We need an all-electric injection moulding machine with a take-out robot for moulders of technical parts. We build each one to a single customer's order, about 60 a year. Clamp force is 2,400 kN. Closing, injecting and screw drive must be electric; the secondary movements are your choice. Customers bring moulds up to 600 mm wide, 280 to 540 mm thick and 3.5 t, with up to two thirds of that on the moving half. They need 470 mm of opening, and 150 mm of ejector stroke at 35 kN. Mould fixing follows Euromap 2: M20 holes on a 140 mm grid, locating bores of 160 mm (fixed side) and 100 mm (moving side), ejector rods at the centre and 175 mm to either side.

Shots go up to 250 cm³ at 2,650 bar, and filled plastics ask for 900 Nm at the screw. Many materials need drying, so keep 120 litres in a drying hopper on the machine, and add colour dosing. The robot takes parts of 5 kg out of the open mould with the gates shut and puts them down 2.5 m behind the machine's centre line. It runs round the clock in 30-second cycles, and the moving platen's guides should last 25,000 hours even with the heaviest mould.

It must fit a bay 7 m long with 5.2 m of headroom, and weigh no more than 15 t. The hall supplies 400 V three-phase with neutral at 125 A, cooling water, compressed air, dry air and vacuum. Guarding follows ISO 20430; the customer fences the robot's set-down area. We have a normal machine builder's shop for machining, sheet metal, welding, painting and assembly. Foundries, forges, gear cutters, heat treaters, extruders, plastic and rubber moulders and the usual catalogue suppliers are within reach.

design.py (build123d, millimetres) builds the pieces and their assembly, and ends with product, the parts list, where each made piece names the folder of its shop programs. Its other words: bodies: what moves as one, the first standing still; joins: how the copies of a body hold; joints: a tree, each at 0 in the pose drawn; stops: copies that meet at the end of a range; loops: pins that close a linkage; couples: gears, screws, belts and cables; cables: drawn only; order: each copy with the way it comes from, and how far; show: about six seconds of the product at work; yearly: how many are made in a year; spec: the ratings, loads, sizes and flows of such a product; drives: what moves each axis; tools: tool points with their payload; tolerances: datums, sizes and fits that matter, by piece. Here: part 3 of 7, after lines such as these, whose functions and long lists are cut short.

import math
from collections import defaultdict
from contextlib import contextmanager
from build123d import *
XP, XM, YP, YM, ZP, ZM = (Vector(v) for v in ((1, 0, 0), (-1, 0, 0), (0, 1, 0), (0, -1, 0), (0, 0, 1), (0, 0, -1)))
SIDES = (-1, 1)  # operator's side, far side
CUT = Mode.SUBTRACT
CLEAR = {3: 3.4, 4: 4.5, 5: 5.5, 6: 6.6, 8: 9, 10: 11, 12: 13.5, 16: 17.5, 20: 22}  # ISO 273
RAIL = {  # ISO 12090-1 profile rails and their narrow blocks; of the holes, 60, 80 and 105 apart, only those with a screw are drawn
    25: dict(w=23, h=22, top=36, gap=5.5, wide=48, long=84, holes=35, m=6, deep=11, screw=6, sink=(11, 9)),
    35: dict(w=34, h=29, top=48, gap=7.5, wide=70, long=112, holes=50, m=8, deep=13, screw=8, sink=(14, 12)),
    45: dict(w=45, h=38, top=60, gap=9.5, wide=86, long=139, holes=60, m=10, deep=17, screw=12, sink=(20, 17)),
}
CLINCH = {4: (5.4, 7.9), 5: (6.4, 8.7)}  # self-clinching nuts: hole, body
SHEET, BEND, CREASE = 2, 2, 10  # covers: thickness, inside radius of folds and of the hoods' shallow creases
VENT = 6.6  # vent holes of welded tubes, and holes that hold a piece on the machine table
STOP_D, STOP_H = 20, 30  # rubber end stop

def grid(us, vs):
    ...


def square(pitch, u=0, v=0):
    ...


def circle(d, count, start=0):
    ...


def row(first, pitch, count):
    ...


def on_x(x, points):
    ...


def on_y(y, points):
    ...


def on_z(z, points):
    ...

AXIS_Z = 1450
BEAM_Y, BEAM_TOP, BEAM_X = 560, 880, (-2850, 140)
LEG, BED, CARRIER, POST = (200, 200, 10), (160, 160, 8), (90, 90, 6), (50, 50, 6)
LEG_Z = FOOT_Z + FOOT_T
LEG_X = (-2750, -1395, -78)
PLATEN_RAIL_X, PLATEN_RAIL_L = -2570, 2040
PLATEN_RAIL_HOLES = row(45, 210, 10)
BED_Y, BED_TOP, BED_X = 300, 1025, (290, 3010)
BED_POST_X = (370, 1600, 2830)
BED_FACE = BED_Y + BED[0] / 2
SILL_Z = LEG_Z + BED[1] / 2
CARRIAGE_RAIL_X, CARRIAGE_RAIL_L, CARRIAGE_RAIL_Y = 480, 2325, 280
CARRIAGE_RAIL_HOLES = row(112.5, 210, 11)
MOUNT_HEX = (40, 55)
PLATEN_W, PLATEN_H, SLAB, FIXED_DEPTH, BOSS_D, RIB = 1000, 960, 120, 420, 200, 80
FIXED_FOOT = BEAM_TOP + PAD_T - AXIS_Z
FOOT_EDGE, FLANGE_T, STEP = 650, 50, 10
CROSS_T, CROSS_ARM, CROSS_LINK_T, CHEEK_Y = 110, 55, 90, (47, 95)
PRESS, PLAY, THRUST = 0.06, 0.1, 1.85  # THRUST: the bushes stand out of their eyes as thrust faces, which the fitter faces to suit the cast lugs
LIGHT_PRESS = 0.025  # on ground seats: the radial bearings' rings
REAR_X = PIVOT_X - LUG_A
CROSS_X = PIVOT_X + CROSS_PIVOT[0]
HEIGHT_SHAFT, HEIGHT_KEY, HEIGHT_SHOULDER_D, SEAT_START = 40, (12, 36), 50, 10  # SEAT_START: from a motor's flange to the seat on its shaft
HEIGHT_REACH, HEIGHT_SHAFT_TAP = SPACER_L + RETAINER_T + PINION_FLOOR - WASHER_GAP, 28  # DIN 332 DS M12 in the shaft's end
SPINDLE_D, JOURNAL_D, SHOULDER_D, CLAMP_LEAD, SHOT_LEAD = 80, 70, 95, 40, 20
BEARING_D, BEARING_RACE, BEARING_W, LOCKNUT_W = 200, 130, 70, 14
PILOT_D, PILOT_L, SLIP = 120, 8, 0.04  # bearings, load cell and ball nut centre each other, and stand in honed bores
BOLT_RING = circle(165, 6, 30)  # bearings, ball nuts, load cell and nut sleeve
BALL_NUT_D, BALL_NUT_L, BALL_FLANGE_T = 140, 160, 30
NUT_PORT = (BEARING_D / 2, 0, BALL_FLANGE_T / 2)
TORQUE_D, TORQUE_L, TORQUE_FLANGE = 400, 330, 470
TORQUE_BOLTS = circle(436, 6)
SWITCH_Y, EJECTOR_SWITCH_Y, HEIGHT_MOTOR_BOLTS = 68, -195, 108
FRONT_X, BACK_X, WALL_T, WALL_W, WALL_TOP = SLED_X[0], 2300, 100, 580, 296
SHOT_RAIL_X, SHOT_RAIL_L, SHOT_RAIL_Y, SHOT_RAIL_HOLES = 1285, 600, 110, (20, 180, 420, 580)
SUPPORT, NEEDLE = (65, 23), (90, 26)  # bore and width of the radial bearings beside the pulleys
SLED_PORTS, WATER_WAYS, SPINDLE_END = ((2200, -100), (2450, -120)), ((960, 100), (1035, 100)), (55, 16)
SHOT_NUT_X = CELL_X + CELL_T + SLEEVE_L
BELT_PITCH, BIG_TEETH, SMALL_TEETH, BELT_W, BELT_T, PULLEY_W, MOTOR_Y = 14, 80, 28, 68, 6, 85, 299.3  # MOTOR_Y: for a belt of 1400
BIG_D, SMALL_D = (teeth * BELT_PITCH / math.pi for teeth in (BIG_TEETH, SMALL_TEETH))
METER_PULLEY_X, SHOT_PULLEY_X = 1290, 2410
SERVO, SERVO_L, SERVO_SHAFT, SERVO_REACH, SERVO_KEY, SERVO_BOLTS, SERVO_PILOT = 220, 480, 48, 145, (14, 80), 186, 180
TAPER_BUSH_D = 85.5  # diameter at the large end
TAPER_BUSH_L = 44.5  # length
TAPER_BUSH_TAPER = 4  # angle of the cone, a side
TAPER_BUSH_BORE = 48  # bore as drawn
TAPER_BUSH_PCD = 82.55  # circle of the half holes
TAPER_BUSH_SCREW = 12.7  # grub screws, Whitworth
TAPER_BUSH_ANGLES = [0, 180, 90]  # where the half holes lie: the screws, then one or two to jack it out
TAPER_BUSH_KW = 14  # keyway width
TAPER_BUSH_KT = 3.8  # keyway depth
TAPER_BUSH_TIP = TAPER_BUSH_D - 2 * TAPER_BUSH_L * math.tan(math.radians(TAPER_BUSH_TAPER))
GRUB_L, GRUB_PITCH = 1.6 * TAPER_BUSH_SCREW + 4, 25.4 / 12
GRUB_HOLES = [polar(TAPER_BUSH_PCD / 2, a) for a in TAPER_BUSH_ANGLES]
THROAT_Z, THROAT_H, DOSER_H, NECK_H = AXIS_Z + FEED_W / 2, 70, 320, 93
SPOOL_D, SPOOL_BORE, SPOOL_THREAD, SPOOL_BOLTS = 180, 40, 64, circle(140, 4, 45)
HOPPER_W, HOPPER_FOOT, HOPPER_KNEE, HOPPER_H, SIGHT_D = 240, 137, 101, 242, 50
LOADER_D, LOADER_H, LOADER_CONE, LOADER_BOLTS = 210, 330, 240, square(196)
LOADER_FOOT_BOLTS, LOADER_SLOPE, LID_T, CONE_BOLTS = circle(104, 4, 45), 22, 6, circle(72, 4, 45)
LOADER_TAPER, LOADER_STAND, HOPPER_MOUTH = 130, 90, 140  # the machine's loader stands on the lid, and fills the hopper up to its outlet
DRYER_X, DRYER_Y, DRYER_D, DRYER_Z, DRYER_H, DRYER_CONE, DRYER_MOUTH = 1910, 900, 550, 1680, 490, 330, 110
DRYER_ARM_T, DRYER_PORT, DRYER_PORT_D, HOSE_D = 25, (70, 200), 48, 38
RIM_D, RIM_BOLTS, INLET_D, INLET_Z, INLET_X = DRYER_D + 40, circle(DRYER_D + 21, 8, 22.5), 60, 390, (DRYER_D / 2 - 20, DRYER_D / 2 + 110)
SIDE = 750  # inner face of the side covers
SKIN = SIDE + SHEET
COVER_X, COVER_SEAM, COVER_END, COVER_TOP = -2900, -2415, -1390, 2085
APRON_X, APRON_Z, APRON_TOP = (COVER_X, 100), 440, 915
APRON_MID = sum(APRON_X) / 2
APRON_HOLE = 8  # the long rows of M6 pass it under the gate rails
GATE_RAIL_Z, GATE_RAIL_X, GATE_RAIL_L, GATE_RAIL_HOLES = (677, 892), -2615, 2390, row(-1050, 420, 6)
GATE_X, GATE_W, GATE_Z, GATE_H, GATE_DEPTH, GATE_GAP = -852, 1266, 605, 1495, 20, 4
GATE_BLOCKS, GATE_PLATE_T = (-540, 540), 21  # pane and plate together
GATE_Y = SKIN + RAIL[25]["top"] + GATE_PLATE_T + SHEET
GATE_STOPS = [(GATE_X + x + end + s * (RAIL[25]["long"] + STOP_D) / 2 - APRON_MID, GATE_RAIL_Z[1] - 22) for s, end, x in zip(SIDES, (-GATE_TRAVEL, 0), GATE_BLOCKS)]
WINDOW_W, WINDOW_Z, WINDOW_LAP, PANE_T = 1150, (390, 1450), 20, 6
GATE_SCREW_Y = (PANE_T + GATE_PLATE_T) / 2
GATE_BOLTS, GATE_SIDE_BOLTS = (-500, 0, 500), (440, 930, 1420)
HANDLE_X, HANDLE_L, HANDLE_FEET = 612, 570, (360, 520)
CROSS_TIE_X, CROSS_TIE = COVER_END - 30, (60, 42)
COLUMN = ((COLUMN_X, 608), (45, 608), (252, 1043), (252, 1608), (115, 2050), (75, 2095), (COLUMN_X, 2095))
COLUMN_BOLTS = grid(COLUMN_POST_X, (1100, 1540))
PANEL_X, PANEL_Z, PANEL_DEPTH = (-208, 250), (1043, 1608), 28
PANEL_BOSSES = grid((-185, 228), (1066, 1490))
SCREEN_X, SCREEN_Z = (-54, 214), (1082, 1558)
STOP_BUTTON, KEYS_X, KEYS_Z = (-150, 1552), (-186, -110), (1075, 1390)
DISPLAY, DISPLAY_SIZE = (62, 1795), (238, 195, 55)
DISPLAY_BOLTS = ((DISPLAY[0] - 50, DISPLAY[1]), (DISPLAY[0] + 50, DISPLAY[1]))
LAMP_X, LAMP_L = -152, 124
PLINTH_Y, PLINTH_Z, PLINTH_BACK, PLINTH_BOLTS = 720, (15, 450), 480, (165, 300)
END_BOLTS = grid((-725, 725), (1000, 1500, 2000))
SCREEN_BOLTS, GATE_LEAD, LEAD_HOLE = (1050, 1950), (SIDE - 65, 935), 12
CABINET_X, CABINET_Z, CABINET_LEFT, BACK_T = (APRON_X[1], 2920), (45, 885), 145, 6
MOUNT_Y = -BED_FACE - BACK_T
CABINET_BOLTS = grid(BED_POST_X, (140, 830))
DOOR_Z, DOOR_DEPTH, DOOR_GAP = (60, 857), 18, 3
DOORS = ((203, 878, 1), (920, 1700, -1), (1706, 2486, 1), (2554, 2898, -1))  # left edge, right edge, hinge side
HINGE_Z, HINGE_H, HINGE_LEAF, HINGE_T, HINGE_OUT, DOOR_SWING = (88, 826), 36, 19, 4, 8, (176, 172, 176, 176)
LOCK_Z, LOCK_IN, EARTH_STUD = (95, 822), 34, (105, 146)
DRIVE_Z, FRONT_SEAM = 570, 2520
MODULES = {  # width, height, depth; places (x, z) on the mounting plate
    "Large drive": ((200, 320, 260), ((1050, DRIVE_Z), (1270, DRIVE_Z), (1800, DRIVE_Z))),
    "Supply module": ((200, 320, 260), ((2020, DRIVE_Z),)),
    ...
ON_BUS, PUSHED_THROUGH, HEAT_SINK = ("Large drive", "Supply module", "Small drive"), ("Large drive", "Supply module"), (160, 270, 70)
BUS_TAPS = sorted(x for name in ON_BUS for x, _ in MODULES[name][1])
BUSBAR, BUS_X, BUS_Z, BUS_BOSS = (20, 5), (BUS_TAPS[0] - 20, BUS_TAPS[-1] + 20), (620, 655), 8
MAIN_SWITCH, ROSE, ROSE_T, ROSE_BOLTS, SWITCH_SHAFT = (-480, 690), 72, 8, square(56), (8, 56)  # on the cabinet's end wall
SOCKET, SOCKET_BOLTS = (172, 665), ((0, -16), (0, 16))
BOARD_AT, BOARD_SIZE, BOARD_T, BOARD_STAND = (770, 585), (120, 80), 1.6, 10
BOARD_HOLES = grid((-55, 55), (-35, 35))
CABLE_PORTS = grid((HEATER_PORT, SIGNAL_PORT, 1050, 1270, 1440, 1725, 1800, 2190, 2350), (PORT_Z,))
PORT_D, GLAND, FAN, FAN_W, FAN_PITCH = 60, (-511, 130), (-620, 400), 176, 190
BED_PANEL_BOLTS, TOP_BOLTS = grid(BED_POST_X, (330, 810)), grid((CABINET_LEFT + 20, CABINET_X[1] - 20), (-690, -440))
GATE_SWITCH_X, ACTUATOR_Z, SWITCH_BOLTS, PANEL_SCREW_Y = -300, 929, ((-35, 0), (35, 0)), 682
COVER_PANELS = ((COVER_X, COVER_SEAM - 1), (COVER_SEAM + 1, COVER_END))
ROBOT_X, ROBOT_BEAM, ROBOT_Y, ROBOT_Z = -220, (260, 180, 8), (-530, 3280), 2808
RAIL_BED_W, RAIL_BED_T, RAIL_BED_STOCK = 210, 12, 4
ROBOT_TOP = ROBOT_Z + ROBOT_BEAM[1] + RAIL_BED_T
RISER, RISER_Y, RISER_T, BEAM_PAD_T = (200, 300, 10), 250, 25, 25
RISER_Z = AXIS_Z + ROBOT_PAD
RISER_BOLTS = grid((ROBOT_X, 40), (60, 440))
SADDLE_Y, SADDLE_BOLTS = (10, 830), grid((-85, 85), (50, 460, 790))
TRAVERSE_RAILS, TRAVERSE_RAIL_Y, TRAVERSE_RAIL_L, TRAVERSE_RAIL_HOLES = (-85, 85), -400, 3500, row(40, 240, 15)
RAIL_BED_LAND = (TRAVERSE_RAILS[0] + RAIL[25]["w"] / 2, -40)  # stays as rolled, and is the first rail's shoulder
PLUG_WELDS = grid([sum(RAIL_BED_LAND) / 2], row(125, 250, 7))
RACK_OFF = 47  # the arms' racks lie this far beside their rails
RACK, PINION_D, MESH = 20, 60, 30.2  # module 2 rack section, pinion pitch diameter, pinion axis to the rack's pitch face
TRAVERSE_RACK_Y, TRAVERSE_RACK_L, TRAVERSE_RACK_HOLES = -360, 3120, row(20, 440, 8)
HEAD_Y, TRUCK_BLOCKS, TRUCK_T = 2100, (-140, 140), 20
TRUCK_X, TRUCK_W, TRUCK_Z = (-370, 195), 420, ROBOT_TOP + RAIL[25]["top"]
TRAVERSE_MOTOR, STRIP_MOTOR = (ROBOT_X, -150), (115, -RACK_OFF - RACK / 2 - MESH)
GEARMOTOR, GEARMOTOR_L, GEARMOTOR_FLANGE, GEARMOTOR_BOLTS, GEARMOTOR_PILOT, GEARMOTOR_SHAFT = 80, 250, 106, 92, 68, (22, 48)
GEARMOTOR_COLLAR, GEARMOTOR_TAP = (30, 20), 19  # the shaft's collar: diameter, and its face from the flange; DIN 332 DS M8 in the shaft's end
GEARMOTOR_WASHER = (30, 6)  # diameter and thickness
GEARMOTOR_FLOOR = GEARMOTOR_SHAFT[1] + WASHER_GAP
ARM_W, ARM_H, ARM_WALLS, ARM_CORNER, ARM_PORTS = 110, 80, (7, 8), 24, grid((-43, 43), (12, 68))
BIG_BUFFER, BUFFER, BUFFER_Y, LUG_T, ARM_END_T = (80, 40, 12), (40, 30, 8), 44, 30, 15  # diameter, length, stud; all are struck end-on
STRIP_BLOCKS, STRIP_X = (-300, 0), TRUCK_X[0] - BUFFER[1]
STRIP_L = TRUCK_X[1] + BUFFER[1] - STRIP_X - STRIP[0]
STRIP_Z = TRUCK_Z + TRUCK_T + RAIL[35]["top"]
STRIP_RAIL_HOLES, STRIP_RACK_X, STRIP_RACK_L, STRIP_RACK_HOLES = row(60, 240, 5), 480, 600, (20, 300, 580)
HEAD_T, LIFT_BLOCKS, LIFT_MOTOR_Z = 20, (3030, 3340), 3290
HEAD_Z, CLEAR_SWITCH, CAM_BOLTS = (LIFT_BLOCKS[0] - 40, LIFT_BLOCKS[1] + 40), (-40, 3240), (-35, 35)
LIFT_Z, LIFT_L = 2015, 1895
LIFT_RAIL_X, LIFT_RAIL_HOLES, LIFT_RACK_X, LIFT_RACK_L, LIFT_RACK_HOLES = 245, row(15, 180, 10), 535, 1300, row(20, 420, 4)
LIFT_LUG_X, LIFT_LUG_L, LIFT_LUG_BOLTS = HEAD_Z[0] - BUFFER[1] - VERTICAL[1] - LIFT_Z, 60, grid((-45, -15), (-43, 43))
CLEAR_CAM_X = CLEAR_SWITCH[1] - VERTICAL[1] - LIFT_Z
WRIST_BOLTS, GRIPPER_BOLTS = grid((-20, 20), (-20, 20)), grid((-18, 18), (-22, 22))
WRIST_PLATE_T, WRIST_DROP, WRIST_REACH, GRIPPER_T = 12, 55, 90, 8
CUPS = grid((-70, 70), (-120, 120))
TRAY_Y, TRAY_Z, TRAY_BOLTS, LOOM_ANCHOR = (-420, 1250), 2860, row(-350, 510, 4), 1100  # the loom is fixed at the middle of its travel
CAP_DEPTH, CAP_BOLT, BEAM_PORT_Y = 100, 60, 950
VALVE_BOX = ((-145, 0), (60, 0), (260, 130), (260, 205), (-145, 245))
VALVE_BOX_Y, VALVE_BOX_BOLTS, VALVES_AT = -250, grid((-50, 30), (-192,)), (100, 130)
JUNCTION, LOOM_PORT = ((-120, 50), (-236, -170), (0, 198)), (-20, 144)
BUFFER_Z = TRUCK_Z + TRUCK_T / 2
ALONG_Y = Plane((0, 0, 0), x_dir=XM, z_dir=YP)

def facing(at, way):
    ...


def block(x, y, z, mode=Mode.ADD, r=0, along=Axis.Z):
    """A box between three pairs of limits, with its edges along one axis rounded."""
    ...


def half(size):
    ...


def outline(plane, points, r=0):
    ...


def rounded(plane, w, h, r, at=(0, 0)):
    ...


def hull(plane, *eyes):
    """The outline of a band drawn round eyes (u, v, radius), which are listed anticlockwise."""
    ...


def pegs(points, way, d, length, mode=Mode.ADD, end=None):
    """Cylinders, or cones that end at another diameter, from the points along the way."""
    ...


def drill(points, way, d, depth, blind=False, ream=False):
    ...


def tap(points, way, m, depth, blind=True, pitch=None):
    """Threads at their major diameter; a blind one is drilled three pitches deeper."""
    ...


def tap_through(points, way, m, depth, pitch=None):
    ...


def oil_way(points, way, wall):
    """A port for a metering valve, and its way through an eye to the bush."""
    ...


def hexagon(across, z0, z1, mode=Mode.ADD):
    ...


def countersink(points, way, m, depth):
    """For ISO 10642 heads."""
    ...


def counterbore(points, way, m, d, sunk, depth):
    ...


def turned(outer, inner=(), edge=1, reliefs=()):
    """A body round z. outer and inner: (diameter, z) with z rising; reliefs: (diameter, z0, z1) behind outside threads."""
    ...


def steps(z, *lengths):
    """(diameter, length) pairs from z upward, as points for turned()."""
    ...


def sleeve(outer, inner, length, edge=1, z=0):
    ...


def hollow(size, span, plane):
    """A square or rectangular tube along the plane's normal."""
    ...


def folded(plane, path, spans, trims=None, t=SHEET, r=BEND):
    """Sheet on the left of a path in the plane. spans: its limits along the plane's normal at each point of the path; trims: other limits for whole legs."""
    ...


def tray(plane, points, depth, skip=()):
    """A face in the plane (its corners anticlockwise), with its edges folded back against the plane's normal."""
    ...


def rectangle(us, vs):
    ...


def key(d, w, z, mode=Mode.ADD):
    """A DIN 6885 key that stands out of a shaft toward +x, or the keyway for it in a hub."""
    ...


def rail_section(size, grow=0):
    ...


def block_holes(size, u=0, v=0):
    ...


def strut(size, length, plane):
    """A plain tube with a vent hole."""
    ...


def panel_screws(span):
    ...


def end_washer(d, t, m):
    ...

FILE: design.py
# ================================================================ hoppers
def make_throat():
    with BuildPart() as throat:
        turned(steps(-20, (SPOOL_THREAD, 20), (SPOOL_D, THROAT_H)), steps(-20, (SPOOL_BORE, THROAT_H + 20)), reliefs=[(SPOOL_THREAD - 3, -4, 0)])
        tap(on_z(THROAT_H, SPOOL_BOLTS), ZM, 8, 18)
    return throat.part


def make_hopper_neck():
    with BuildPart() as neck:
        turned(steps(-20, (SPOOL_THREAD, 20), (100, NECK_H)), steps(-20, (SPOOL_BORE, NECK_H + 20)), reliefs=[(SPOOL_THREAD - 3, -4, 0)])
    return neck.part


def hopper_section():
    w, foot = HOPPER_W / 2, HOPPER_FOOT / 2
    return [(-w, HOPPER_H), (-w, HOPPER_KNEE), (-foot, 0), (foot, 0), (w, HOPPER_KNEE), (w, HOPPER_H)]


def make_hopper_trough():
    with BuildPart() as trough:
        folded(Plane.XZ, hopper_section(), half(HOPPER_W - 2 * SHEET))
        pegs([(0, 0, 0)], ZP, SPOOL_BORE, SHEET, CUT)
    return trough.part


def make_hopper_cheek():
    with BuildPart() as cheek:
        extrude(outline(Plane.XZ, hopper_section()), SHEET)
        pegs([(8, 0, HOPPER_KNEE + 6)], YM, SIGHT_D, SHEET, CUT)
    return cheek.part


def make_sight_glass():
    with BuildPart() as glass:
        pegs([(0, 0, 0)], ZP, SIGHT_D + 20, 4)
    return glass.part


def make_hopper_lid():
    with BuildPart() as lid:
        extrude(rounded(Plane.XY, HOPPER_W + 8, HOPPER_W + 8, 6), LID_T)
        pegs([(0, 0, 0)], ZP, HOPPER_MOUTH, LID_T, CUT)
        tap_through(on_z(0, LOADER_BOLTS), ZP, 6, LID_T)
    return lid.part


def dryer_cone_inside():
    r = DRYER_D / 2 - SHEET
    return [(SPOOL_BORE / 2, SHEET), (DRYER_MOUTH / 2, SHEET), (r, DRYER_CONE - 30), (r, DRYER_CONE)]


def make_dryer_cone():
    inside = dryer_cone_inside()
    (r0, z0), (r1, z1) = inside[1:3]
    slope = math.atan2(z1 - z0, r1 - r0)
    outside = [(inside[0][0], 0), (r0 + SHEET * math.tan(slope / 2), 0), (r1 + SHEET, z1 - SHEET * math.tan(math.pi / 4 - slope / 2)), (r1 + SHEET, DRYER_CONE)]
    with BuildPart() as cone:
        revolve(outline(Plane.XZ, [*outside, *inside[::-1]]), Axis.Z)
        drill(on_z(0, CONE_BOLTS), ZP, CLEAR[8], SHEET)
    return cone.part


def make_dryer_flange():
    with BuildPart() as flange:
        pegs([(0, 0, 0)], ZP, DRYER_MOUTH - 12, 8)
        pegs([(0, 0, 0)], ZP, SPOOL_BORE, 8, CUT)
        tap_through(on_z(0, CONE_BOLTS), ZP, 8, 8)
    return flange.part


def make_dryer_drum():
    with BuildPart() as drum:
        pegs([(0, 0, 0)], ZP, DRYER_D, DRYER_H)
        pegs([(0, 0, 0)], ZP, DRYER_D - 2 * SHEET, DRYER_H, CUT)
        pegs([(0, 0, INLET_Z)], XP, INLET_D + 0.2, DRYER_D, CUT)
    return drum.part


def make_dryer_inlet():
    """For the dry air, which a hose leads on down into the cone."""
    with BuildPart() as tube:
        sleeve(INLET_D, INLET_D - 2 * SHEET, INLET_X[1] - INLET_X[0], 0)
    return tube.part


def make_dryer_rim():
    with BuildPart() as rim:
        sleeve(RIM_D, DRYER_D, LID_T, 0)
        tap_through(on_z(0, RIM_BOLTS), ZP, 6, LID_T)
    return rim.part


def make_dryer_lid():
    """It comes off for cleaning."""
    with BuildPart() as lid:
        pegs([(0, 0, 0)], ZP, RIM_D, LID_T)
        pegs([(0, 0, 0)], ZP, 60, LID_T, CUT)
        pegs(on_z(0, [DRYER_PORT]), ZP, DRYER_PORT_D, LID_T, CUT)  # the air's way back
        pegs(on_z(0, RIM_BOLTS), ZP, CLEAR[6], LID_T, CUT)
        tap_through(on_z(0, LOADER_FOOT_BOLTS), ZP, 6, LID_T)
    return lid.part


# ================================================================ guards
def apron(side):
    with BuildPart() as sheet:
        folded(Plane.YZ, [(0, APRON_TOP - APRON_Z), (0, 0), (-side * 25, 0)][::-side], (APRON_X[0] - APRON_MID, APRON_X[1] - APRON_MID - 1))
        pegs([(x, 0, z - APRON_Z) for x, z in grid(GATE_RAIL_HOLES, GATE_RAIL_Z)], YM * side, APRON_HOLE, SHEET, CUT)
        pegs([(x, 0, z - APRON_Z) for x, z in GATE_STOPS], YM * side, CLEAR[8], SHEET, CUT)
    return sheet.part


def make_near_apron():
    return apron(-1)


def make_far_apron():
    return apron(1)


def cover_panel(span):
    w, high = span[1] - span[0], COVER_TOP + SHEET - APRON_TOP
    with BuildPart() as panel:
        folded(Plane.YZ, [(48, high), (0, high), (0, 0), (SKIN - PANEL_SCREW_Y + 14, 0)], half(w), {2: half(w - 120)})
        for x in panel_screws(half(w)):
            pegs([(x, SHEET + POST[0] / 2, high - SHEET), (x, SKIN - PANEL_SCREW_Y, 0)], ZP, CLEAR[6], SHEET, CUT)
    return panel.part


def make_narrow_cover():
    return cover_panel(COVER_PANELS[0])


def make_wide_cover():
    return cover_panel(COVER_PANELS[1])


def make_end_cover():
    with BuildPart() as sheet:
        block((-SHEET, 0), half(2 * SIDE - 8), (APRON_Z - AXIS_Z + 4, COVER_TOP - AXIS_Z))
        pegs([(0, y, z - AXIS_Z) for y, z in END_BOLTS], XM, CLEAR[6], SHEET, CUT)
        extrude([hull(Plane.YZ, (y - 70, z, 4), (y + 70, z, 4)).face() for y, z in grid((-170, 0, 170), row(-140, 40, 8))], SHEET, dir=XM, mode=CUT)  # air for the spindle motor
    return sheet.part


def make_cross_tie():
    """Joins the top rails where the covers end; it comes off for lifting the toggle out."""
    w, deep = CROSS_TIE
    with BuildPart() as tie:
        tray(Plane.XY, rectangle(half(w), half(2 * (SIDE - POST[0]))), deep)
        pegs([(0, POST[0] - SIDE, -POST[1] / 2)], YP, CLEAR[6], 2 * SIDE, CUT)
    return tie.part


def make_long_plinth():
    w, back = (LEG_X[1] - LEG_X[0] + LEG[0]) / 2 + SHEET, PLINTH_Y - PLINTH_BACK
    with BuildPart() as plinth:
        folded(Plane.XY, [(-w, back), (-w, 0), (w, 0), (w, back)], half(PLINTH_Z[1] - PLINTH_Z[0]))
        pegs([(-w, PLINTH_Y - BEAM_Y, z - sum(PLINTH_Z) / 2) for z in PLINTH_BOLTS], XP, CLEAR[6], 2 * w, CUT)
    return plinth.part


def make_short_plinth():
    with BuildPart() as plinth:
        folded(Plane.XY, [(0, PLINTH_Y - PLINTH_BACK), (0, 0), (CABINET_LEFT - 2 - LEG_X[2] + LEG[0] / 2 + SHEET, 0)], half(PLINTH_Z[1] - PLINTH_Z[0]))
        pegs([(0, PLINTH_Y - BEAM_Y, z - sum(PLINTH_Z) / 2) for z in PLINTH_BOLTS], XP, CLEAR[6], SHEET, CUT)
    return plinth.part


def make_gate():
    y = SHEET + GATE_SCREW_Y
    with BuildPart() as gate:
        tray(Plane.XZ, rectangle(half(GATE_W), (0, GATE_H)), GATE_DEPTH + 4)
        block(half(WINDOW_W), (0, SHEET), WINDOW_Z, CUT, 6, Axis.Y)
        pegs([(x, y, 0) for x in GATE_BOLTS], ZP, CLEAR[5], SHEET, CUT)
        pegs([(-GATE_W / 2, y, z) for z in GATE_SIDE_BOLTS], XP, CLEAR[5], GATE_W, CUT)
        pegs([(HANDLE_X, 0, z) for z in HANDLE_FEET], YP, CLEAR[6], SHEET, CUT)
    return gate.part


def gate_plate_holes():
    return [p for x, z in grid(GATE_BLOCKS, GATE_RAIL_Z) for p in block_holes(25, x, z - GATE_Z)]


def make_gate_plate():
    """The frame inside the gate, on four rail blocks; it backs the pane all round"""
    w, t = GATE_W / 2 - SHEET, GATE_PLATE_T - PANE_T
    with BuildPart() as plate:
        block((-w, w), (PANE_T, GATE_PLATE_T), (SHEET, GATE_H - SHEET))
        block(half(WINDOW_W), (0, GATE_PLATE_T), WINDOW_Z, CUT, 10, Axis.Y)
        block((130 - w, w - 130), (0, GATE_PLATE_T), (70, 265), CUT, 30, Axis.Y)
        countersink(on_y(PANE_T, gate_plate_holes()), YP, 6, t)
        drill([(HANDLE_X, PANE_T, z) for z in HANDLE_FEET], YP, 12, t)
        tap([(x, GATE_SCREW_Y, SHEET) for x in GATE_BOLTS], ZP, 5, 12)
        for s in SIDES:
            tap([(s * w, GATE_SCREW_Y, z) for z in GATE_SIDE_BOLTS], XM * s, 5, 12)
            tap_through([(s * (GATE_SWITCH_X - GATE_X) + x, PANE_T, ACTUATOR_Z - GATE_Z) for x, _ in SWITCH_BOLTS], YP, 5, t)
    return plate.part


def make_gate_pane():
    with BuildPart() as pane:
        block(half(WINDOW_W + 2 * WINDOW_LAP), (0, PANE_T), (-WINDOW_LAP, WINDOW_Z[1] - WINDOW_Z[0] + WINDOW_LAP), r=10, along=Axis.Y)
    return pane.part


def column(side):
    """The blue column beside the gate; the operator's side carries the controls, the far one a second stop button"""
    plane = Plane((0, 0, 0), x_dir=XM * side, z_dir=YP * side)
    at = lambda points: [(x, 0, z - AXIS_Z) for x, z in points]
    inward = YM * side
    with BuildPart() as sheet:
        tray(plane, [(-side * x, z - AXIS_Z) for x, z in COLUMN][::-side], GATE_Y - SKIN)
        pegs(at(COLUMN_BOLTS), inward, CLEAR[6], SHEET, CUT)
        if side < 0:
            pegs(at([*PANEL_BOSSES, *DISPLAY_BOLTS]), inward, CLEAR[5], SHEET, CUT)
            pegs(at([STOP_BUTTON, (DISPLAY[0], DISPLAY[1] - 60), (150, 1300)]), inward, 60, SHEET, CUT)
            pegs([(LAMP_X + x, 30, COLUMN[-1][1] - AXIS_Z) for x in (-40, 40)], ZM, CLEAR[4], SHEET, CUT)
            pegs([(LAMP_X, 30, COLUMN[-1][1] - AXIS_Z)], ZM, 12, SHEET, CUT)
        else:
            pegs(at([STOP_BUTTON]), inward, 22.3, SHEET, CUT)
    return sheet.part


def make_control_column():
    return column(-1)


def make_far_column():
    return column(1)


def make_column_spacer():
    with BuildPart() as spacer:
        sleeve(20, CLEAR[6], GATE_Y - SHEET - SIDE, 0.5)
    return spacer.part


def make_platen_guard():
    """Shuts the gap between column and fixed platen, down to the platen's foot and the frame."""
    foot, top = AXIS_Z + FIXED_FOOT + FLANGE_T + STEP + 4, SCREEN_BOLTS[1] + 80
    inner, step, outer, sill = PLATEN_W / 2 - 10, FOOT_EDGE + 4, SIDE - 5, APRON_TOP + 3
    with BuildPart() as sheet:
        extrude(outline(Plane.YZ, [(step, sill), (outer, sill), (outer, top), (inner, top), (inner, foot), (step, foot)]), SHEET / 2, both=True)
        pegs([(-SHEET, SIDE - POST[0] / 2, z) for z in SCREEN_BOLTS], XP, CLEAR[6], 2 * SHEET, CUT)
        pegs([(-SHEET, *GATE_LEAD)], XP, LEAD_HOLE, 2 * SHEET, CUT)
    return sheet.part


def make_control_panel():
    with BuildPart() as panel:
        tray(Plane.XZ, rectangle(PANEL_X, [z - AXIS_Z for z in PANEL_Z]), PANEL_DEPTH)
        block(SCREEN_X, (0, SHEET), [z - AXIS_Z for z in SCREEN_Z], CUT, 2, Axis.Y)
        pegs([(STOP_BUTTON[0], 0, STOP_BUTTON[1] - AXIS_Z)], YP, 22.3, SHEET, CUT)
        pegs([(sum(KEYS_X) / 2, 0, sum(KEYS_Z) / 2 - AXIS_Z)], YP, 20, SHEET, CUT)
    return panel.part


def make_panel_boss():
    with BuildPart() as boss:
        sleeve(12, 0, PANEL_DEPTH - SHEET, 0.5)
        tap([(0, 0, PANEL_DEPTH - SHEET)], ZM, 5, 12)
    return boss.part


# ================================================================ cabinet
def hinge_axis(door):
    return door[door[2] > 0] + door[2] * DOOR_GAP / 2


def hinge_screws(door, reach):
    """reach: from the hinge's axis, away from the door."""
    return [(hinge_axis(door) + door[2] * reach, z + v) for z in HINGE_Z for v in (-9, 9)]


def lock_places(door):
    return [] if door is DOORS[2] else [(door[door[2] < 0] + door[2] * LOCK_IN, z) for z in LOCK_Z]


def earth_stud(door):
    return door[door[2] > 0] - door[2] * EARTH_STUD[0], EARTH_STUD[1]


def front_frame(span, openings, doors):
    with BuildPart() as front:
        block(span, (-SHEET, 0), (CABINET_Z[0], CABINET_Z[1] - 2 * SHEET))
        for x0, x1 in openings:
            block((x0 - DOOR_GAP, x1 + DOOR_GAP), (-SHEET, 0), (DOOR_Z[0] - DOOR_GAP, DOOR_Z[1] + DOOR_GAP), CUT)
        drill(on_y(-SHEET, [p for door in doors for p in hinge_screws(door, 12)]), YP, CLINCH[4][0], SHEET)
        if span[0] < SOCKET[0]:
            pegs([(SOCKET[0] + x, 0, SOCKET[1] + z) for x, z in SOCKET_BOLTS], YM, CLEAR[4], SHEET, CUT)
            pegs(on_y(0, [SOCKET]), YM, 16, SHEET, CUT)
    return front.part


def make_cabinet_front():
    return front_frame((CABINET_X[0] + 1, FRONT_SEAM - 1), (DOORS[0][:2], (DOORS[1][0], DOORS[2][1])), DOORS[:3])


def make_mains_front():
    return front_frame((FRONT_SEAM + 1, CABINET_X[1]), [DOORS[3][:2]], DOORS[3:])


def end_wall_screws():
    return [*square(FAN_PITCH, *FAN), *((MAIN_SWITCH[0] + y, MAIN_SWITCH[1] + z) for y, z in ROSE_BOLTS)]


def make_cabinet_shell():
    (x0, x1), (z0, z1) = (CABINET_LEFT, CABINET_X[1]), (CABINET_Z[0], CABINET_Z[1] - SHEET)
    with BuildPart() as shell:
        folded(Plane.XZ, [(x0 + 36, z1), (x0, z1), (x0, z0), (x1, z0), (x1, z1), (x1 - 36, z1)], (-MOUNT_Y, SIDE))
        drill(on_z(z1, TOP_BOLTS), ZM, CLINCH[5][0], SHEET)
        pegs([(x1, *GLAND)], XM, 63.5, SHEET, CUT)
        extrude(rounded(Plane.YZ.offset(x1), FAN_W + 1, FAN_W + 1, 10, FAN), SHEET, dir=XM, mode=CUT)  # air inlet
        pegs([(x1, *MAIN_SWITCH)], XM, 32, SHEET, CUT)
        drill(on_x(x1, end_wall_screws()), XM, CLINCH[4][0], SHEET)
    return shell.part


def module_screws(name):
    (_, h, _), places = MODULES[name]
    return [(x, z + v * (h / 2 + 10)) for x, z in places for v in SIDES]


def make_mounting_plate():
    with BuildPart() as plate:
        block((CABINET_LEFT, CABINET_X[1]), (0, BACK_T), (CABINET_Z[0], CABINET_Z[1] - SHEET))
        pegs(on_y(0, CABINET_BOLTS), YP, CLEAR[8], BACK_T, CUT)
        pegs(on_y(0, CABLE_PORTS), YP, PORT_D, BACK_T, CUT)
        for at in (place for name in PUSHED_THROUGH for place in MODULES[name][1]):  # the heat sinks stand out into the open bed
            extrude(rounded(Plane.XZ, HEAT_SINK[0] + 10, HEAT_SINK[1] + 10, 4, at), BACK_T, dir=YP, mode=CUT)
        extrude([hull(Plane.XZ, (x, 644, 4), (x, 836, 4)).face() for x in row(815, 18, 7)], BACK_T, dir=YP, mode=CUT)  # air outlet
        tap_through(on_y(0, [p for name in MODULES for p in module_screws(name)]), YP, 5, BACK_T)
        tap_through([(BOARD_AT[0] + x, 0, BOARD_AT[1] + z) for x, z in BOARD_HOLES], YP, 3, BACK_T)
    return plate.part


def make_lock_bar():
    with BuildPart() as bar:
        block((0, CABINET_X[1] - CABINET_LEFT - 20), (0, DOOR_DEPTH), (0, 10))
    return bar.part


def make_door_stop():
    """Stands on the cabinet's floor behind the lock bar."""
    with BuildPart() as stop:
        extrude(outline(Plane.YZ, [(2, 0), (24, 0), (24, 26), (0, 26), (0, 10), (2, 10)]), 12)
    return stop.part


def make_cabinet_top():
    with BuildPart() as top:
        folded(Plane.YZ, [(-BED_FACE - 1, 0), (-SKIN - SHEET, 0), (-SKIN - SHEET, -22)], (CABINET_LEFT, CABINET_X[1]), {1: (DOORS[0][0] - 10, CABINET_X[1])})
        pegs(on_z(0, TOP_BOLTS), ZM, CLEAR[5], SHEET, CUT)
    return top.part


def cabinet_door(door):
    at = lambda points: [(x - hinge_axis(door), 0, z) for x, z in points]
    with BuildPart() as sheet:
        tray(Plane.XZ, rectangle([x - hinge_axis(door) for x in door[:2]], DOOR_Z), DOOR_DEPTH)
        drill(at(hinge_screws(door, -17)), YP, CLINCH[4][0], SHEET)
        pegs(at([earth_stud(door)]), YP, CLEAR[5], SHEET, CUT)
        if lock_places(door):
            pegs(at(lock_places(door)), YP, 20.4, SHEET, CUT)
    return sheet.part


def make_controller_door():
    return cabinet_door(DOORS[0])


def make_left_drive_door():
    return cabinet_door(DOORS[1])


def make_right_drive_door():
    return cabinet_door(DOORS[2])


def make_mains_door():
    return cabinet_door(DOORS[3])


def make_door_lip():
    """The left drive door shuts on this, and so holds the right one."""
    with BuildPart() as lip:
        block((-20, 8), (0, SHEET), half(600))
    return lip.part


def make_bed_panel():
    with BuildPart() as sheet:
        block((BED_POST_X[0] - 60, BED_POST_X[2] + 60), (0, SHEET), (SILL_Z + BED[1] / 2 + 12, BED_TOP - BED[1]))
        pegs(on_y(0, BED_PANEL_BOLTS), YP, CLEAR[6], SHEET, CUT)
    return sheet.part


def make_busbar():
    """One pole of the DC bus"""
    w, t = BUSBAR
    with BuildPart() as bar:
        block(BUS_X, (-t, 0), half(w))
        drill([(x, -t, 0) for x in BUS_TAPS], YP, CLEAR[6], t)
    return bar.part


def make_output_board():
    with BuildPart() as board:
        block(half(BOARD_SIZE[0]), half(BOARD_SIZE[1]), (0, BOARD_T))
        pegs(on_z(0, BOARD_HOLES), ZP, 3.2, BOARD_T, CUT)
    return board.part


# ================================================================ robot
def make_riser_base():
    with BuildPart() as plate:
        extrude(outline(Plane.XY, rectangle((-115, 310), half(460)), 15), RISER_T)
        drill([(x - ROBOT_X, y - RISER_Y, 0) for x, y in RISER_BOLTS], ZP, CLEAR[20], RISER_T)
    return plate.part


def riser_height():
    return ROBOT_Z - BEAM_PAD_T - RISER_Z - 2 * RISER_T


def make_riser():
    return strut(RISER, riser_height(), Plane.XY)


def make_riser_gusset():
    with BuildPart() as gusset:
        extrude(outline(Plane.YZ, [(0, 0), (0, -480), (30, -480), (370, -30), (370, 0)]), 6, both=True)
    return gusset.part


def saddle(t):
    extrude(outline(Plane.XY, rectangle(half(226), SADDLE_Y), 10), t)


def make_riser_saddle():
    with BuildPart() as plate:
        saddle(RISER_T)
        drill(on_z(0, SADDLE_BOLTS), ZP, CLEAR[16], RISER_T)
    return plate.part


def make_beam_pad():
    with BuildPart() as plate:
        saddle(BEAM_PAD_T)
        tap_through(on_z(0, SADDLE_BOLTS), ZP, 16, BEAM_PAD_T)
    return plate.part


def make_traverse_beam():
    w, h, wall = ROBOT_BEAM
    with BuildPart() as beam:
        hollow(ROBOT_BEAM, ROBOT_Y, ALONG_Y)
        drill([(0, BEAM_PORT_Y, -h / 2)], ZP, 30, wall)
        tap_through([(w / 2, y, TRAY_Z + 60 - ROBOT_Z - h / 2) for y in TRAY_BOLTS], XM, 6, wall)
        for s in SIDES:
            tap_through([(s * w / 2, y - end * CAP_BOLT, 0) for end, y in zip(SIDES, ROBOT_Y)], XM * s, 6, wall)
    return beam.part


def rail_bed(k):
    """One half of the strip under the traverse's rails and rack; both halves are milled and tapped on the beam."""
    length = TRAVERSE_RAIL_L / 2
    rack = [(MESH + RACK / 2, TRAVERSE_RACK_Y - TRAVERSE_RAIL_Y + y) for y in TRAVERSE_RACK_HOLES]
    holes = [(x, y - k * length) for x, y in (*grid(TRAVERSE_RAILS, TRAVERSE_RAIL_HOLES), *rack)]
    with BuildPart() as bed:
        block(half(RAIL_BED_W), (0, length), (0, RAIL_BED_T))
        block(RAIL_BED_LAND, (0, length), (0, RAIL_BED_T + RAIL_BED_STOCK))
        drill(on_z(0, PLUG_WELDS), ZP, VENT, RAIL_BED_T + RAIL_BED_STOCK)
        tap_through([(x, y, RAIL_BED_T) for x, y in holes if 0 < y < length], ZM, 6, RAIL_BED_T)
    return bed.part


def make_near_rail_bed():
    return rail_bed(0)


def make_far_rail_bed():
    return rail_bed(1)


def make_buffer_lug():
    """Stands on the beam at each end of the rails."""
    high = BUFFER_Z - ROBOT_TOP + RAIL_BED_T
    with BuildPart() as lug:
        block(half(100), (-LUG_T, 0), (0, high + BIG_BUFFER[0] / 2))
        tap_through([(0, 0, high)], YM, BIG_BUFFER[2], LUG_T)
    return lug.part


def make_beam_end():
    w, h = ROBOT_BEAM[0] + 2 * SHEET, ROBOT_BEAM[1] + 2 * SHEET + 1
    with BuildPart() as cap:
        tray(Plane.XZ, rectangle(half(w), half(h)), CAP_DEPTH)
        pegs([(-w / 2, CAP_BOLT + BEND + SHEET, 0)], XP, CLEAR[6], w, CUT)
        pegs([(s * 116, 0, -50) for s in SIDES], YP, 10, SHEET, CUT)
    return cap.part


def make_chain_tray():
    with BuildPart() as trough:
        folded(Plane.XZ, [(0, 80), (0, 0), (140, 0), (140, 40)], (-TRAY_Y[1], -TRAY_Y[0]))
        pegs([(0, y, 60) for y in TRAY_BOLTS], XP, CLEAR[6], SHEET, CUT)
    return trough.part


def gearmotor_seat(plane, t):
    drill([plane.origin], plane.z_dir, GEARMOTOR_PILOT, t, ream=True)
    tap_through([plane.from_local_coords(p) for p in square(GEARMOTOR_BOLTS)], plane.z_dir, 6, t)


def truck_holes():
    return [p for x, y in grid(TRAVERSE_RAILS, TRUCK_BLOCKS) for p in block_holes(25, ROBOT_X + x, y)]


def make_truck():
    """The carriage that runs along the beam."""
    with BuildPart() as plate:
        extrude(outline(Plane.XY, rectangle(TRUCK_X, half(TRUCK_W)), 15), TRUCK_T)
        drill(on_z(0, truck_holes()), ZP, CLEAR[6], TRUCK_T)
        drill([(*p, 0) for x in STRIP_BLOCKS for p in block_holes(35, x)], ZP, CLEAR[8], TRUCK_T)
        drill(on_z(0, VALVE_BOX_BOLTS), ZP, CLEAR[6], TRUCK_T)
        tap_through([(VALVES_AT[0] + s * 70, VALVES_AT[1], 0) for s in SIDES], ZP, 5, TRUCK_T)
        for x, way in zip(TRUCK_X, (XP, XM)):
            tap([(x, s * BUFFER_Y, TRUCK_T / 2) for s in SIDES], way, BUFFER[2], 18)
        for at in (TRAVERSE_MOTOR, STRIP_MOTOR):
            gearmotor_seat(facing((*at, 0), ZP), TRUCK_T)
    return plate.part


def arm_section():
    """The extrusion's skin and its hollow, whose corners are filled for the screws in its ends."""
    w, h = ARM_W / 2, ARM_H / 2
    quarter = [(w - ARM_WALLS[0], h - ARM_CORNER), (w - ARM_CORNER, h - ARM_CORNER), (w - ARM_CORNER, h - ARM_WALLS[1])]
    hollow_corners = [(u * y, h + v * z) for u, v in ((1, 1), (-1, 1), (-1, -1), (1, -1)) for y, z in quarter[:: u * v]]
    return rounded(Plane.YZ, ARM_W, ARM_H, 3, (0, h)), outline(Plane.YZ, hollow_corners, 3)


def arm_profile(length, m):
    """The extrusion of both arms: along x, its rail face on z = 0. m: the threads in its near end."""
    for section, mode in zip(arm_section(), (Mode.ADD, CUT)):
        extrude(section, length, mode=mode)
    tap(on_x(0, ARM_PORTS), XP, m, 3 * m)
    tap(on_x(length, ARM_PORTS), XM, 10, 30)


def make_strip_arm():
    with BuildPart() as arm:
        arm_profile(STRIP_L, 10)
        tap_through([(x, 0, 0) for x in STRIP_RAIL_HOLES], ZP, 8, ARM_WALLS[1])
        tap([(STRIP_RACK_X + x, -RACK_OFF, 0) for x in STRIP_RACK_HOLES], ZP, 6, 14)
    return arm.part


def make_vertical_arm():
    with BuildPart() as arm:
        arm_profile(LIFT_L, 6)
        tap_through([(LIFT_RAIL_X + x, 0, 0) for x in LIFT_RAIL_HOLES], ZP, 6, ARM_WALLS[1])
        tap([(LIFT_LUG_X + x, y, 0) for x, y in LIFT_LUG_BOLTS], ZP, 8, 17)
        tap([(CLEAR_CAM_X + x, CLEAR_SWITCH[0], 0) for x in CAM_BOLTS], ZP, 6, 17)
        tap([(LIFT_RACK_X + x, RACK_OFF, 0) for x in LIFT_RACK_HOLES], ZP, 6, 14)
    return arm.part


def make_arm_end():
    """Closes an arm, and reaches out to meet its buffers."""
    with BuildPart() as plate:
        extrude(outline(Plane.YZ, rectangle(half(124), (-78, ARM_H + 2)), 8), ARM_END_T)
        drill(on_x(0, ARM_PORTS), XP, CLEAR[10], ARM_END_T)
    return plate.part


def make_arm_lug():
    """Ends the vertical arm's way up."""
    with BuildPart() as lug:
        block((-LIFT_LUG_L, 0), half(120), (-60, 0))
        drill(on_z(0, LIFT_LUG_BOLTS), ZM, CLEAR[8], 60)
    return lug.part


def make_switch_cam():
    """Faces its switch when the arm is up, clear of the mould."""
    with BuildPart() as cam:
        block(half(100), half(20), (-10, 0))
        countersink([(x, 0, -10) for x in CAM_BOLTS], ZP, 6, 10)
    return cam.part


def make_head_plate():
    z0, z1 = (z - STRIP_Z for z in HEAD_Z)
    with BuildPart() as plate:
        extrude(outline(Plane.YZ, [(-66, z0), (66, z0), (66, 70), (150, 120), (150, z1), (-66, z1)], 6), HEAD_T)
        countersink(on_x(0, ARM_PORTS), XP, 10, HEAD_T)
        tap_through([(0, CLEAR_SWITCH[0], CLEAR_SWITCH[1] - STRIP_Z)], XP, 18, HEAD_T, 1)
        for z, way in ((z0, ZP), (z1, ZM)):
            tap([(HEAD_T / 2, s * BUFFER_Y, z) for s in SIDES], way, BUFFER[2], 18)
        drill([(0, *p) for z in LIFT_BLOCKS for p in block_holes(25, 0, z - STRIP_Z)], XP, CLEAR[6], HEAD_T)
        gearmotor_seat(facing((0, RACK_OFF + RACK / 2 + MESH, LIFT_MOTOR_Z - STRIP_Z), XP), HEAD_T)
    return plate.part


def make_wrist_plate():
    with BuildPart() as plate:
        extrude(rounded(Plane.XY, ARM_H, ARM_W + 6, 6), WRIST_PLATE_T)
        drill([(z - ARM_H / 2, y, 0) for y, z in ARM_PORTS], ZP, CLEAR[6], WRIST_PLATE_T)
        drill(on_z(0, WRIST_BOLTS), ZP, CLEAR[6], WRIST_PLATE_T)
    return plate.part


def make_gripper_plate():
    with BuildPart() as plate:
        extrude(rounded(Plane.XY, 180, 280, 20), GRIPPER_T)
        for s in SIDES:
            block(half(90), (s * 55, s * 120), (0, GRIPPER_T), CUT, 15)
        drill(on_z(0, GRIPPER_BOLTS), ZP, CLEAR[6], GRIPPER_T)
        tap_through(on_z(0, CUPS), ZP, 8, GRIPPER_T)
    return plate.part


def make_valve_box():
    with BuildPart() as box:
        tray(Plane.XZ, VALVE_BOX, 76, skip=(4,))
        pegs([(x, y - VALVE_BOX_Y, 0) for x, y in VALVE_BOX_BOLTS], ZP, CLEAR[6], SHEET, CUT)
        pegs(on_y(0, [LOOM_PORT]), YP, PORT_D, SHEET, CUT)
    return box.part

# ================================================================ bought parts
# Screws, nuts, rails, belts and fittings have their catalogue sizes; those of motors, bearings and other units are estimates
def make_screw(standard, m, length):
    """Origin on the face that bears on the work, shank toward -z."""
    head, key_size = {3: (5.5, 2.5), 4: (7, 3), 5: (8.5, 4), 6: (10, 5), 8: (13, 6), 10: (16, 8), 12: (18, 10), 16: (24, 14), 20: (30, 17)}[m]
    with BuildPart() as screw:
        pegs([(0, 0, 0)], ZM, m, length)
        if standard == "ISO4762":
            pegs([(0, 0, 0)], ZP, head, m)
            hexagon(key_size, m / 2, m, CUT)
        elif standard == "ISO7380":
            pegs([(0, 0, 0)], ZP, {4: 7.6, 5: 9.5, 6: 10.5, 8: 14}[m], 0.55 * m, end=m)
            hexagon(0.65 * m, 0.2 * m, m, CUT)
        elif standard == "ISO10642":
            pegs([(0, 0, 0)], ZM, 2.24 * m, 0.62 * m, end=m)
            hexagon(0.65 * m, -0.35 * m, 0, CUT)
        else:
            hexagon({6: 10, 8: 13, 12: 18}[m], 0, {6: 4, 8: 5.3, 12: 7.5}[m])
    return screw.part


def profile_rail(size, length, holes):
    rail = RAIL[size]
    with BuildPart() as part:
        extrude(outline(Plane.YZ, rail_section(size)), length)
        counterbore([(x, 0, rail["h"]) for x in holes], ZM, rail["screw"], *rail["sink"], rail["h"])
    return part.part


def make_rail_block(size):
    rail = RAIL[size]
    with BuildPart() as part:
        block(half(rail["long"] * 0.72), half(rail["wide"]), (rail["gap"], rail["top"]))
        block(half(rail["long"]), half(rail["wide"] - 1), (rail["gap"], rail["top"] - 1))
        extrude(outline(Plane.YZ, rail_section(size, 0.05)), rail["long"] / 2, both=True, mode=CUT)
        tap(on_z(rail["top"], block_holes(size)), ZM, rail["m"], rail["deep"], False)
    return part.part


def make_platen_rail():
    return profile_rail(45, PLATEN_RAIL_L, PLATEN_RAIL_HOLES)


def make_carriage_rail():
    return profile_rail(45, CARRIAGE_RAIL_L, CARRIAGE_RAIL_HOLES)


def make_injection_rail():
    return profile_rail(35, SHOT_RAIL_L, SHOT_RAIL_HOLES)


def make_gate_rail():
    return profile_rail(25, GATE_RAIL_L, [APRON_MID + x - GATE_RAIL_X for x in GATE_RAIL_HOLES])


def make_traverse_rail():
    return profile_rail(25, TRAVERSE_RAIL_L, TRAVERSE_RAIL_HOLES)


def make_strip_rail():
    return profile_rail(35, STRIP_L - 10, [x - 10 for x in STRIP_RAIL_HOLES])


def make_vertical_rail():
    return profile_rail(25, LIFT_L - LIFT_RAIL_X, LIFT_RAIL_HOLES)


def make_end_stop():
    with BuildPart() as stop:
        pegs([(0, 0, 0)], ZP, STOP_D, STOP_H)
        pegs([(0, 0, 0)], ZM, 8, 12)
    return stop.part


def make_buffer(d, length, m):
    with BuildPart() as buffer:
        turned([(m, -2 * m), (m, 0), (d, 0), (d, 0.7 * length), (0.8 * d, length)], edge=0)
    return buffer.part


def make_levelling_mount():
    """Its stem is turned by the hexagon, in the pad that stands still."""
    with BuildPart() as mount:
        turned([(150, 0), (150, 22), (110, MOUNT_HEX[0]), (24, MOUNT_HEX[0]), (24, LEG_Z + 30)], edge=0)
        hexagon(36, *MOUNT_HEX)
    return mount.part


def make_proximity_switch():
    with BuildPart() as switch:
        pegs([(0, 0, 0)], ZM, 18, 100)
    return switch.part


def make_thrust_bearing_outer():
    with BuildPart() as ring:
        pilot = (PILOT_D - 2 * SLIP, PILOT_L)
        turned(steps(-PILOT_L, pilot, (BEARING_D, BEARING_W), pilot))
        pegs([(0, 0, -PILOT_L)], ZP, BEARING_RACE - 20, BEARING_W + 2 * PILOT_L, CUT)
        pegs([(0, 0, 15)], ZP, BEARING_RACE + 0.1, BEARING_W - 30, CUT)
        pegs(on_z(0, BOLT_RING), ZP, CLEAR[12], BEARING_W, CUT)
    return ring.part


def make_thrust_bearing_inner():
    with BuildPart() as ring:
        turned(steps(0, (BEARING_RACE - 22, 15.05), (BEARING_RACE, BEARING_W - 30.1), (BEARING_RACE - 22, 15.05)), steps(0, (JOURNAL_D, BEARING_W)), 0)
    return ring.part


def radial_ring(bore, width, outer):
    """The outer or inner ring of a radial bearing that stands in a pilot's bore."""
    race = (bore + PILOT_D) / 2
    with BuildPart() as ring:
        if outer:
            turned(steps(0, (PILOT_D, width)), steps(0, (race - 4, 4), (race + PLAY, width - 8), (race - 4, 4)), 0.5)
        else:
            turned(steps(0, (race - 5, 4.05), (race, width - 8.1), (race - 5, 4.05)), steps(0, (bore, width)), 0.5)
    return ring.part


def make_lock_nut():
    with BuildPart() as nut:
        sleeve(92, JOURNAL_D, LOCKNUT_W, 0.5)
        for turn in (0, 90):
            add([Rot(0, 0, turn + k * 180) * Solid.make_box(6, 8, LOCKNUT_W, Plane((42.5, -4, 0))) for k in (0, 1)], mode=CUT)
    return nut.part


def spindle(thread, *end):
    """Origin at the shoulder; the thread runs toward +z, journal and keyed end toward -z. end: its steps, from the tip."""
    journal = BEARING_W + 20
    tip = -journal - sum(length for _, length in end)
    with BuildPart() as part:
        turned(steps(tip, *end, (JOURNAL_D, journal), (SHOULDER_D, 15), (SPINDLE_D, thread - 15)), edge=0)
        key(*SPINDLE_END, (tip, tip + 70))
        tap([(0, 0, tip)], ZP, 20, 42)  # DIN 332 centre hole
    return part.part


def clamp_spindle_length():
    return round(CROSS_X + CROSS_T / 2 + BALL_FLANGE_T + 10 - REAR_X)


def make_clamp_spindle():
    return spindle(clamp_spindle_length(), (SPINDLE_END[0], 120))


def make_injection_spindle():
    return spindle(BACK_X - BEARING_W - SHOT_NUT_X + 10, (SPINDLE_END[0] + PRESS, PULLEY_W), (SUPPORT[0] + LIGHT_PRESS, SHOT_PULLEY_X - BACK_X - 20))


def make_ball_nut(pilot=0):
    """Origin on the flange's inner face; the body runs toward -z. Its oil comes in at the flange's rim."""
    end = BALL_FLANGE_T - BALL_NUT_L
    outside = [(BALL_NUT_D - SLIP, -end), (BEARING_D, BALL_FLANGE_T), *[(PILOT_D - SLIP, pilot)] * (pilot > 0)]
    with BuildPart() as nut:
        turned(steps(end, *outside), steps(end, (SPINDLE_D, BALL_NUT_L + pilot)))
        pegs(on_z(0, BOLT_RING), ZP, CLEAR[12], BALL_FLANGE_T, CUT)
        oil_way([NUT_PORT], XM, (BEARING_D - SPINDLE_D) / 2)
    return nut.part


def make_clamp_stator():
    """Flange on z = 0; its hollow front centres it on the spindle's bearing."""
    with BuildPart() as case:
        turned([*steps(0, (TORQUE_FLANGE, 20), (TORQUE_D, TORQUE_L - 60), (160, 40))], edge=2)
        pegs([(0, 0, 0)], ZP, BEARING_D + SLIP, 100, CUT)
        pegs([(0, 0, 100)], ZP, 110.1, 170, CUT)
        pegs([(0, 0, 120)], ZP, 300.1, 130, CUT)
        pegs(on_z(0, TORQUE_BOLTS), ZP, CLEAR[16], 20, CUT)
        block(half(120), (-TORQUE_D / 2 - 40, -TORQUE_D / 2 + 15), (150, 250))
    return case.part


def make_clamp_rotor():
    with BuildPart() as rotor:
        turned(steps(102, (110, 18.05), (300, 129.9), (110, 18)), edge=0)
        pegs([(0, 0, 102)], ZP, SPINDLE_END[0], 120, CUT)
        key(*SPINDLE_END, (102, 222), CUT)
    return rotor.part


def motor_case(side, length, flange, t, bolts, pilot, shaft):
    """A servo motor behind z = 0, with its pilot toward +z and the room in which its shaft turns."""
    block(half(flange), half(flange), (-t, 0), r=8)
    extrude(outline(Plane.XY, [(u * y, v * z) for u, v in ((1, 1), (-1, 1), (-1, -1), (1, -1)) for y, z in [(side / 2, 0.32 * side), (0.32 * side, side / 2)][:: u * v]]), -0.86 * length)
    pegs([(0, 0, 0)], ZM, 0.72 * side, length)
    pegs([(0, 0, 0)], ZP, pilot - 0.04, 4)
    block(half(0.4 * side), (0, side / 2 + 22), (-0.82 * length, -0.82 * length + 0.4 * side))
    pegs([(0, 0, 4)], ZM, shaft + 0.1, 0.6 * length, CUT)
    pegs([(0, 0, -0.2 * length)], ZM, 0.5 * side + 0.1, 0.3 * length, CUT)


def motor_shaft(side, length, shaft, reach, key_w, key_l, play=0):
    """play: how much the hub's seat is under the nominal size."""
    pegs([(0, 0, SEAT_START)], ZM, shaft, SEAT_START + 0.55 * length)
    pegs([(0, 0, -0.2 * length - 0.05)], ZM, 0.5 * side, 0.3 * length - 0.1)
    pegs([(0, 0, reach)], ZM, shaft - play, reach - SEAT_START)
    key(shaft, key_w, (reach - key_l, reach))


def make_servo_stator():
    with BuildPart() as case:
        motor_case(SERVO, SERVO_L, SERVO, 30, SERVO_BOLTS, SERVO_PILOT, SERVO_SHAFT)
        tap(on_z(0, square(SERVO_BOLTS)), ZM, 12, 30, False)
    return case.part


def make_servo_rotor():
    with BuildPart() as rotor:
        motor_shaft(SERVO, SERVO_L, SERVO_SHAFT, SERVO_REACH, *SERVO_KEY)
    return rotor.part


def make_height_motor():
    with BuildPart() as case:
        motor_case(110, 260, 130, 14, HEIGHT_MOTOR_BOLTS, 80, HEIGHT_SHAFT)
        pegs(on_z(0, square(HEIGHT_MOTOR_BOLTS)), ZM, CLEAR[8], 14, CUT)
    return case.part


def make_height_motor_shaft():
    with BuildPart() as shaft:
        motor_shaft(110, 260, HEIGHT_SHAFT, HEIGHT_REACH, *HEIGHT_KEY, SLIP)
        pegs([(0, 0, SEAT_START)], ZM, HEIGHT_SHOULDER_D, SEAT_START / 2)
        tap([(0, 0, HEIGHT_REACH)], ZM, 12, HEIGHT_SHAFT_TAP)
    return shaft.part


def make_gearmotor():
    with BuildPart() as case:
        motor_case(GEARMOTOR, GEARMOTOR_L, GEARMOTOR_FLANGE, 10, GEARMOTOR_BOLTS, GEARMOTOR_PILOT, GEARMOTOR_SHAFT[0])
        pegs(on_z(0, square(GEARMOTOR_BOLTS)), ZM, CLEAR[6], 10, CUT)
    return case.part


def make_gearmotor_shaft():
    with BuildPart() as shaft:
        motor_shaft(GEARMOTOR, GEARMOTOR_L, *GEARMOTOR_SHAFT, 6, 28, SLIP)
        pegs([(0, 0, GEARMOTOR_COLLAR[1])], ZM, GEARMOTOR_COLLAR[0], GEARMOTOR_COLLAR[1] - SEAT_START / 2)
        tap([(0, 0, GEARMOTOR_SHAFT[1])], ZM, 8, GEARMOTOR_TAP)
    return shaft.part


def make_gearmotor_washer():
    return end_washer(*GEARMOTOR_WASHER, 8)


def make_pinion(reach):
    """To its pitch circle; it ends so far from the motor's flange. A washer in its recess draws its hub against the shaft's collar."""
    back, teeth = GEARMOTOR_COLLAR[1], 19
    with BuildPart() as pinion:
        inside = steps(back, (GEARMOTOR_SHAFT[0], GEARMOTOR_FLOOR - back), (GEARMOTOR_WASHER[0] + 2, reach - GEARMOTOR_FLOOR))
        turned(steps(back, (44, reach - back - teeth), (PINION_D, teeth)), inside, 0.5)
        key(GEARMOTOR_SHAFT[0], 6, (back, reach), CUT)
    return pinion.part


def make_rack(length, holes):
    with BuildPart() as rack:
        block((0, length), half(RACK), (0, RACK))
        counterbore([(x, 0, RACK) for x in holes], ZM, 6, 11, 7, RACK)
    return rack.part


def make_pulley(d, bore, key_w):
    """To its pitch circle."""
    with BuildPart() as pulley:
        sleeve(d, bore, PULLEY_W, 0)
        pegs(on_z(0, circle(0.6 * d, 6, 30)), ZP, 0.24 * d, PULLEY_W, CUT)
        key(bore, key_w, (0, PULLEY_W), CUT)
    return pulley.part


def make_small_pulley():
    """To its pitch circle, with flanges; the cone for its taper bush opens at z = 0."""
    rim = (PULLEY_W - BELT_W) / 2 - 1
    with BuildPart() as pulley:
        outside = steps(0, (SMALL_D + 16, rim), (SMALL_D, PULLEY_W - 2 * rim), (SMALL_D + 16, rim))
        turned(outside, [(TAPER_BUSH_D, 0), (TAPER_BUSH_TIP, TAPER_BUSH_L), (TAPER_BUSH_TIP, PULLEY_W)], 0)
        pegs(on_z(0, GRUB_HOLES), ZP, TAPER_BUSH_SCREW, TAPER_BUSH_L, CUT)
    return pulley.part


def make_taper_bush_bush():
    with BuildPart() as bush:
        Cone(TAPER_BUSH_D / 2, TAPER_BUSH_D / 2 - TAPER_BUSH_L * math.tan(math.radians(TAPER_BUSH_TAPER)), TAPER_BUSH_L, align=(Align.CENTER, Align.CENTER, Align.MIN))
        Cylinder(TAPER_BUSH_BORE / 2, 3 * TAPER_BUSH_L, mode=Mode.SUBTRACT)
        with Locations(Rot(0, 0, 130) * Pos(TAPER_BUSH_BORE / 2 + TAPER_BUSH_KT, 0, 0)):
            Box(TAPER_BUSH_BORE / 2, TAPER_BUSH_KW, TAPER_BUSH_L, align=(Align.MAX, Align.CENTER, Align.MIN), mode=Mode.SUBTRACT)  # keyway
        with Locations(Rot(0, 0, 310)):
            Box(TAPER_BUSH_D, 1.5, TAPER_BUSH_L, align=(Align.MIN, Align.CENTER, Align.MIN), mode=Mode.SUBTRACT)  # slit
        with Locations(*[Rot(0, 0, a) * Pos(TAPER_BUSH_PCD / 2, 0, 0) for a in TAPER_BUSH_ANGLES]):
            Cylinder(TAPER_BUSH_SCREW / 2, min(1.6 * TAPER_BUSH_SCREW + 4, 0.8 * TAPER_BUSH_L), align=(Align.CENTER, Align.CENTER, Align.MIN), mode=Mode.SUBTRACT)
    return bush.part


def make_bush_screw():
    """Runs in the pulley's half of the hole; its tip drives the bush into the cone, which shuts it on the shaft."""
    with BuildPart() as screw:
        sleeve(TAPER_BUSH_SCREW, 0, GRUB_L)
        with BuildSketch():
            RegularPolygon(TAPER_BUSH_SCREW / 4, 6, major_radius=False)
        extrude(amount=TAPER_BUSH_SCREW / 2, mode=CUT)
    return screw.part


def make_belt():
    with BuildPart() as belt:
        for grow, mode in ((BELT_T, Mode.ADD), (0, CUT)):
            extrude(hull(Plane.XY.offset((PULLEY_W - BELT_W) / 2), (0, 0, BIG_D / 2 + grow), (MOTOR_Y, 0, SMALL_D / 2 + grow)), BELT_W, mode=mode)
    return belt.part


def make_parallel_key():
    with BuildPart() as part:
        extrude(hull(Plane.YZ, (0, -25, 10), (0, 25, 10)), 12)
    return part.part
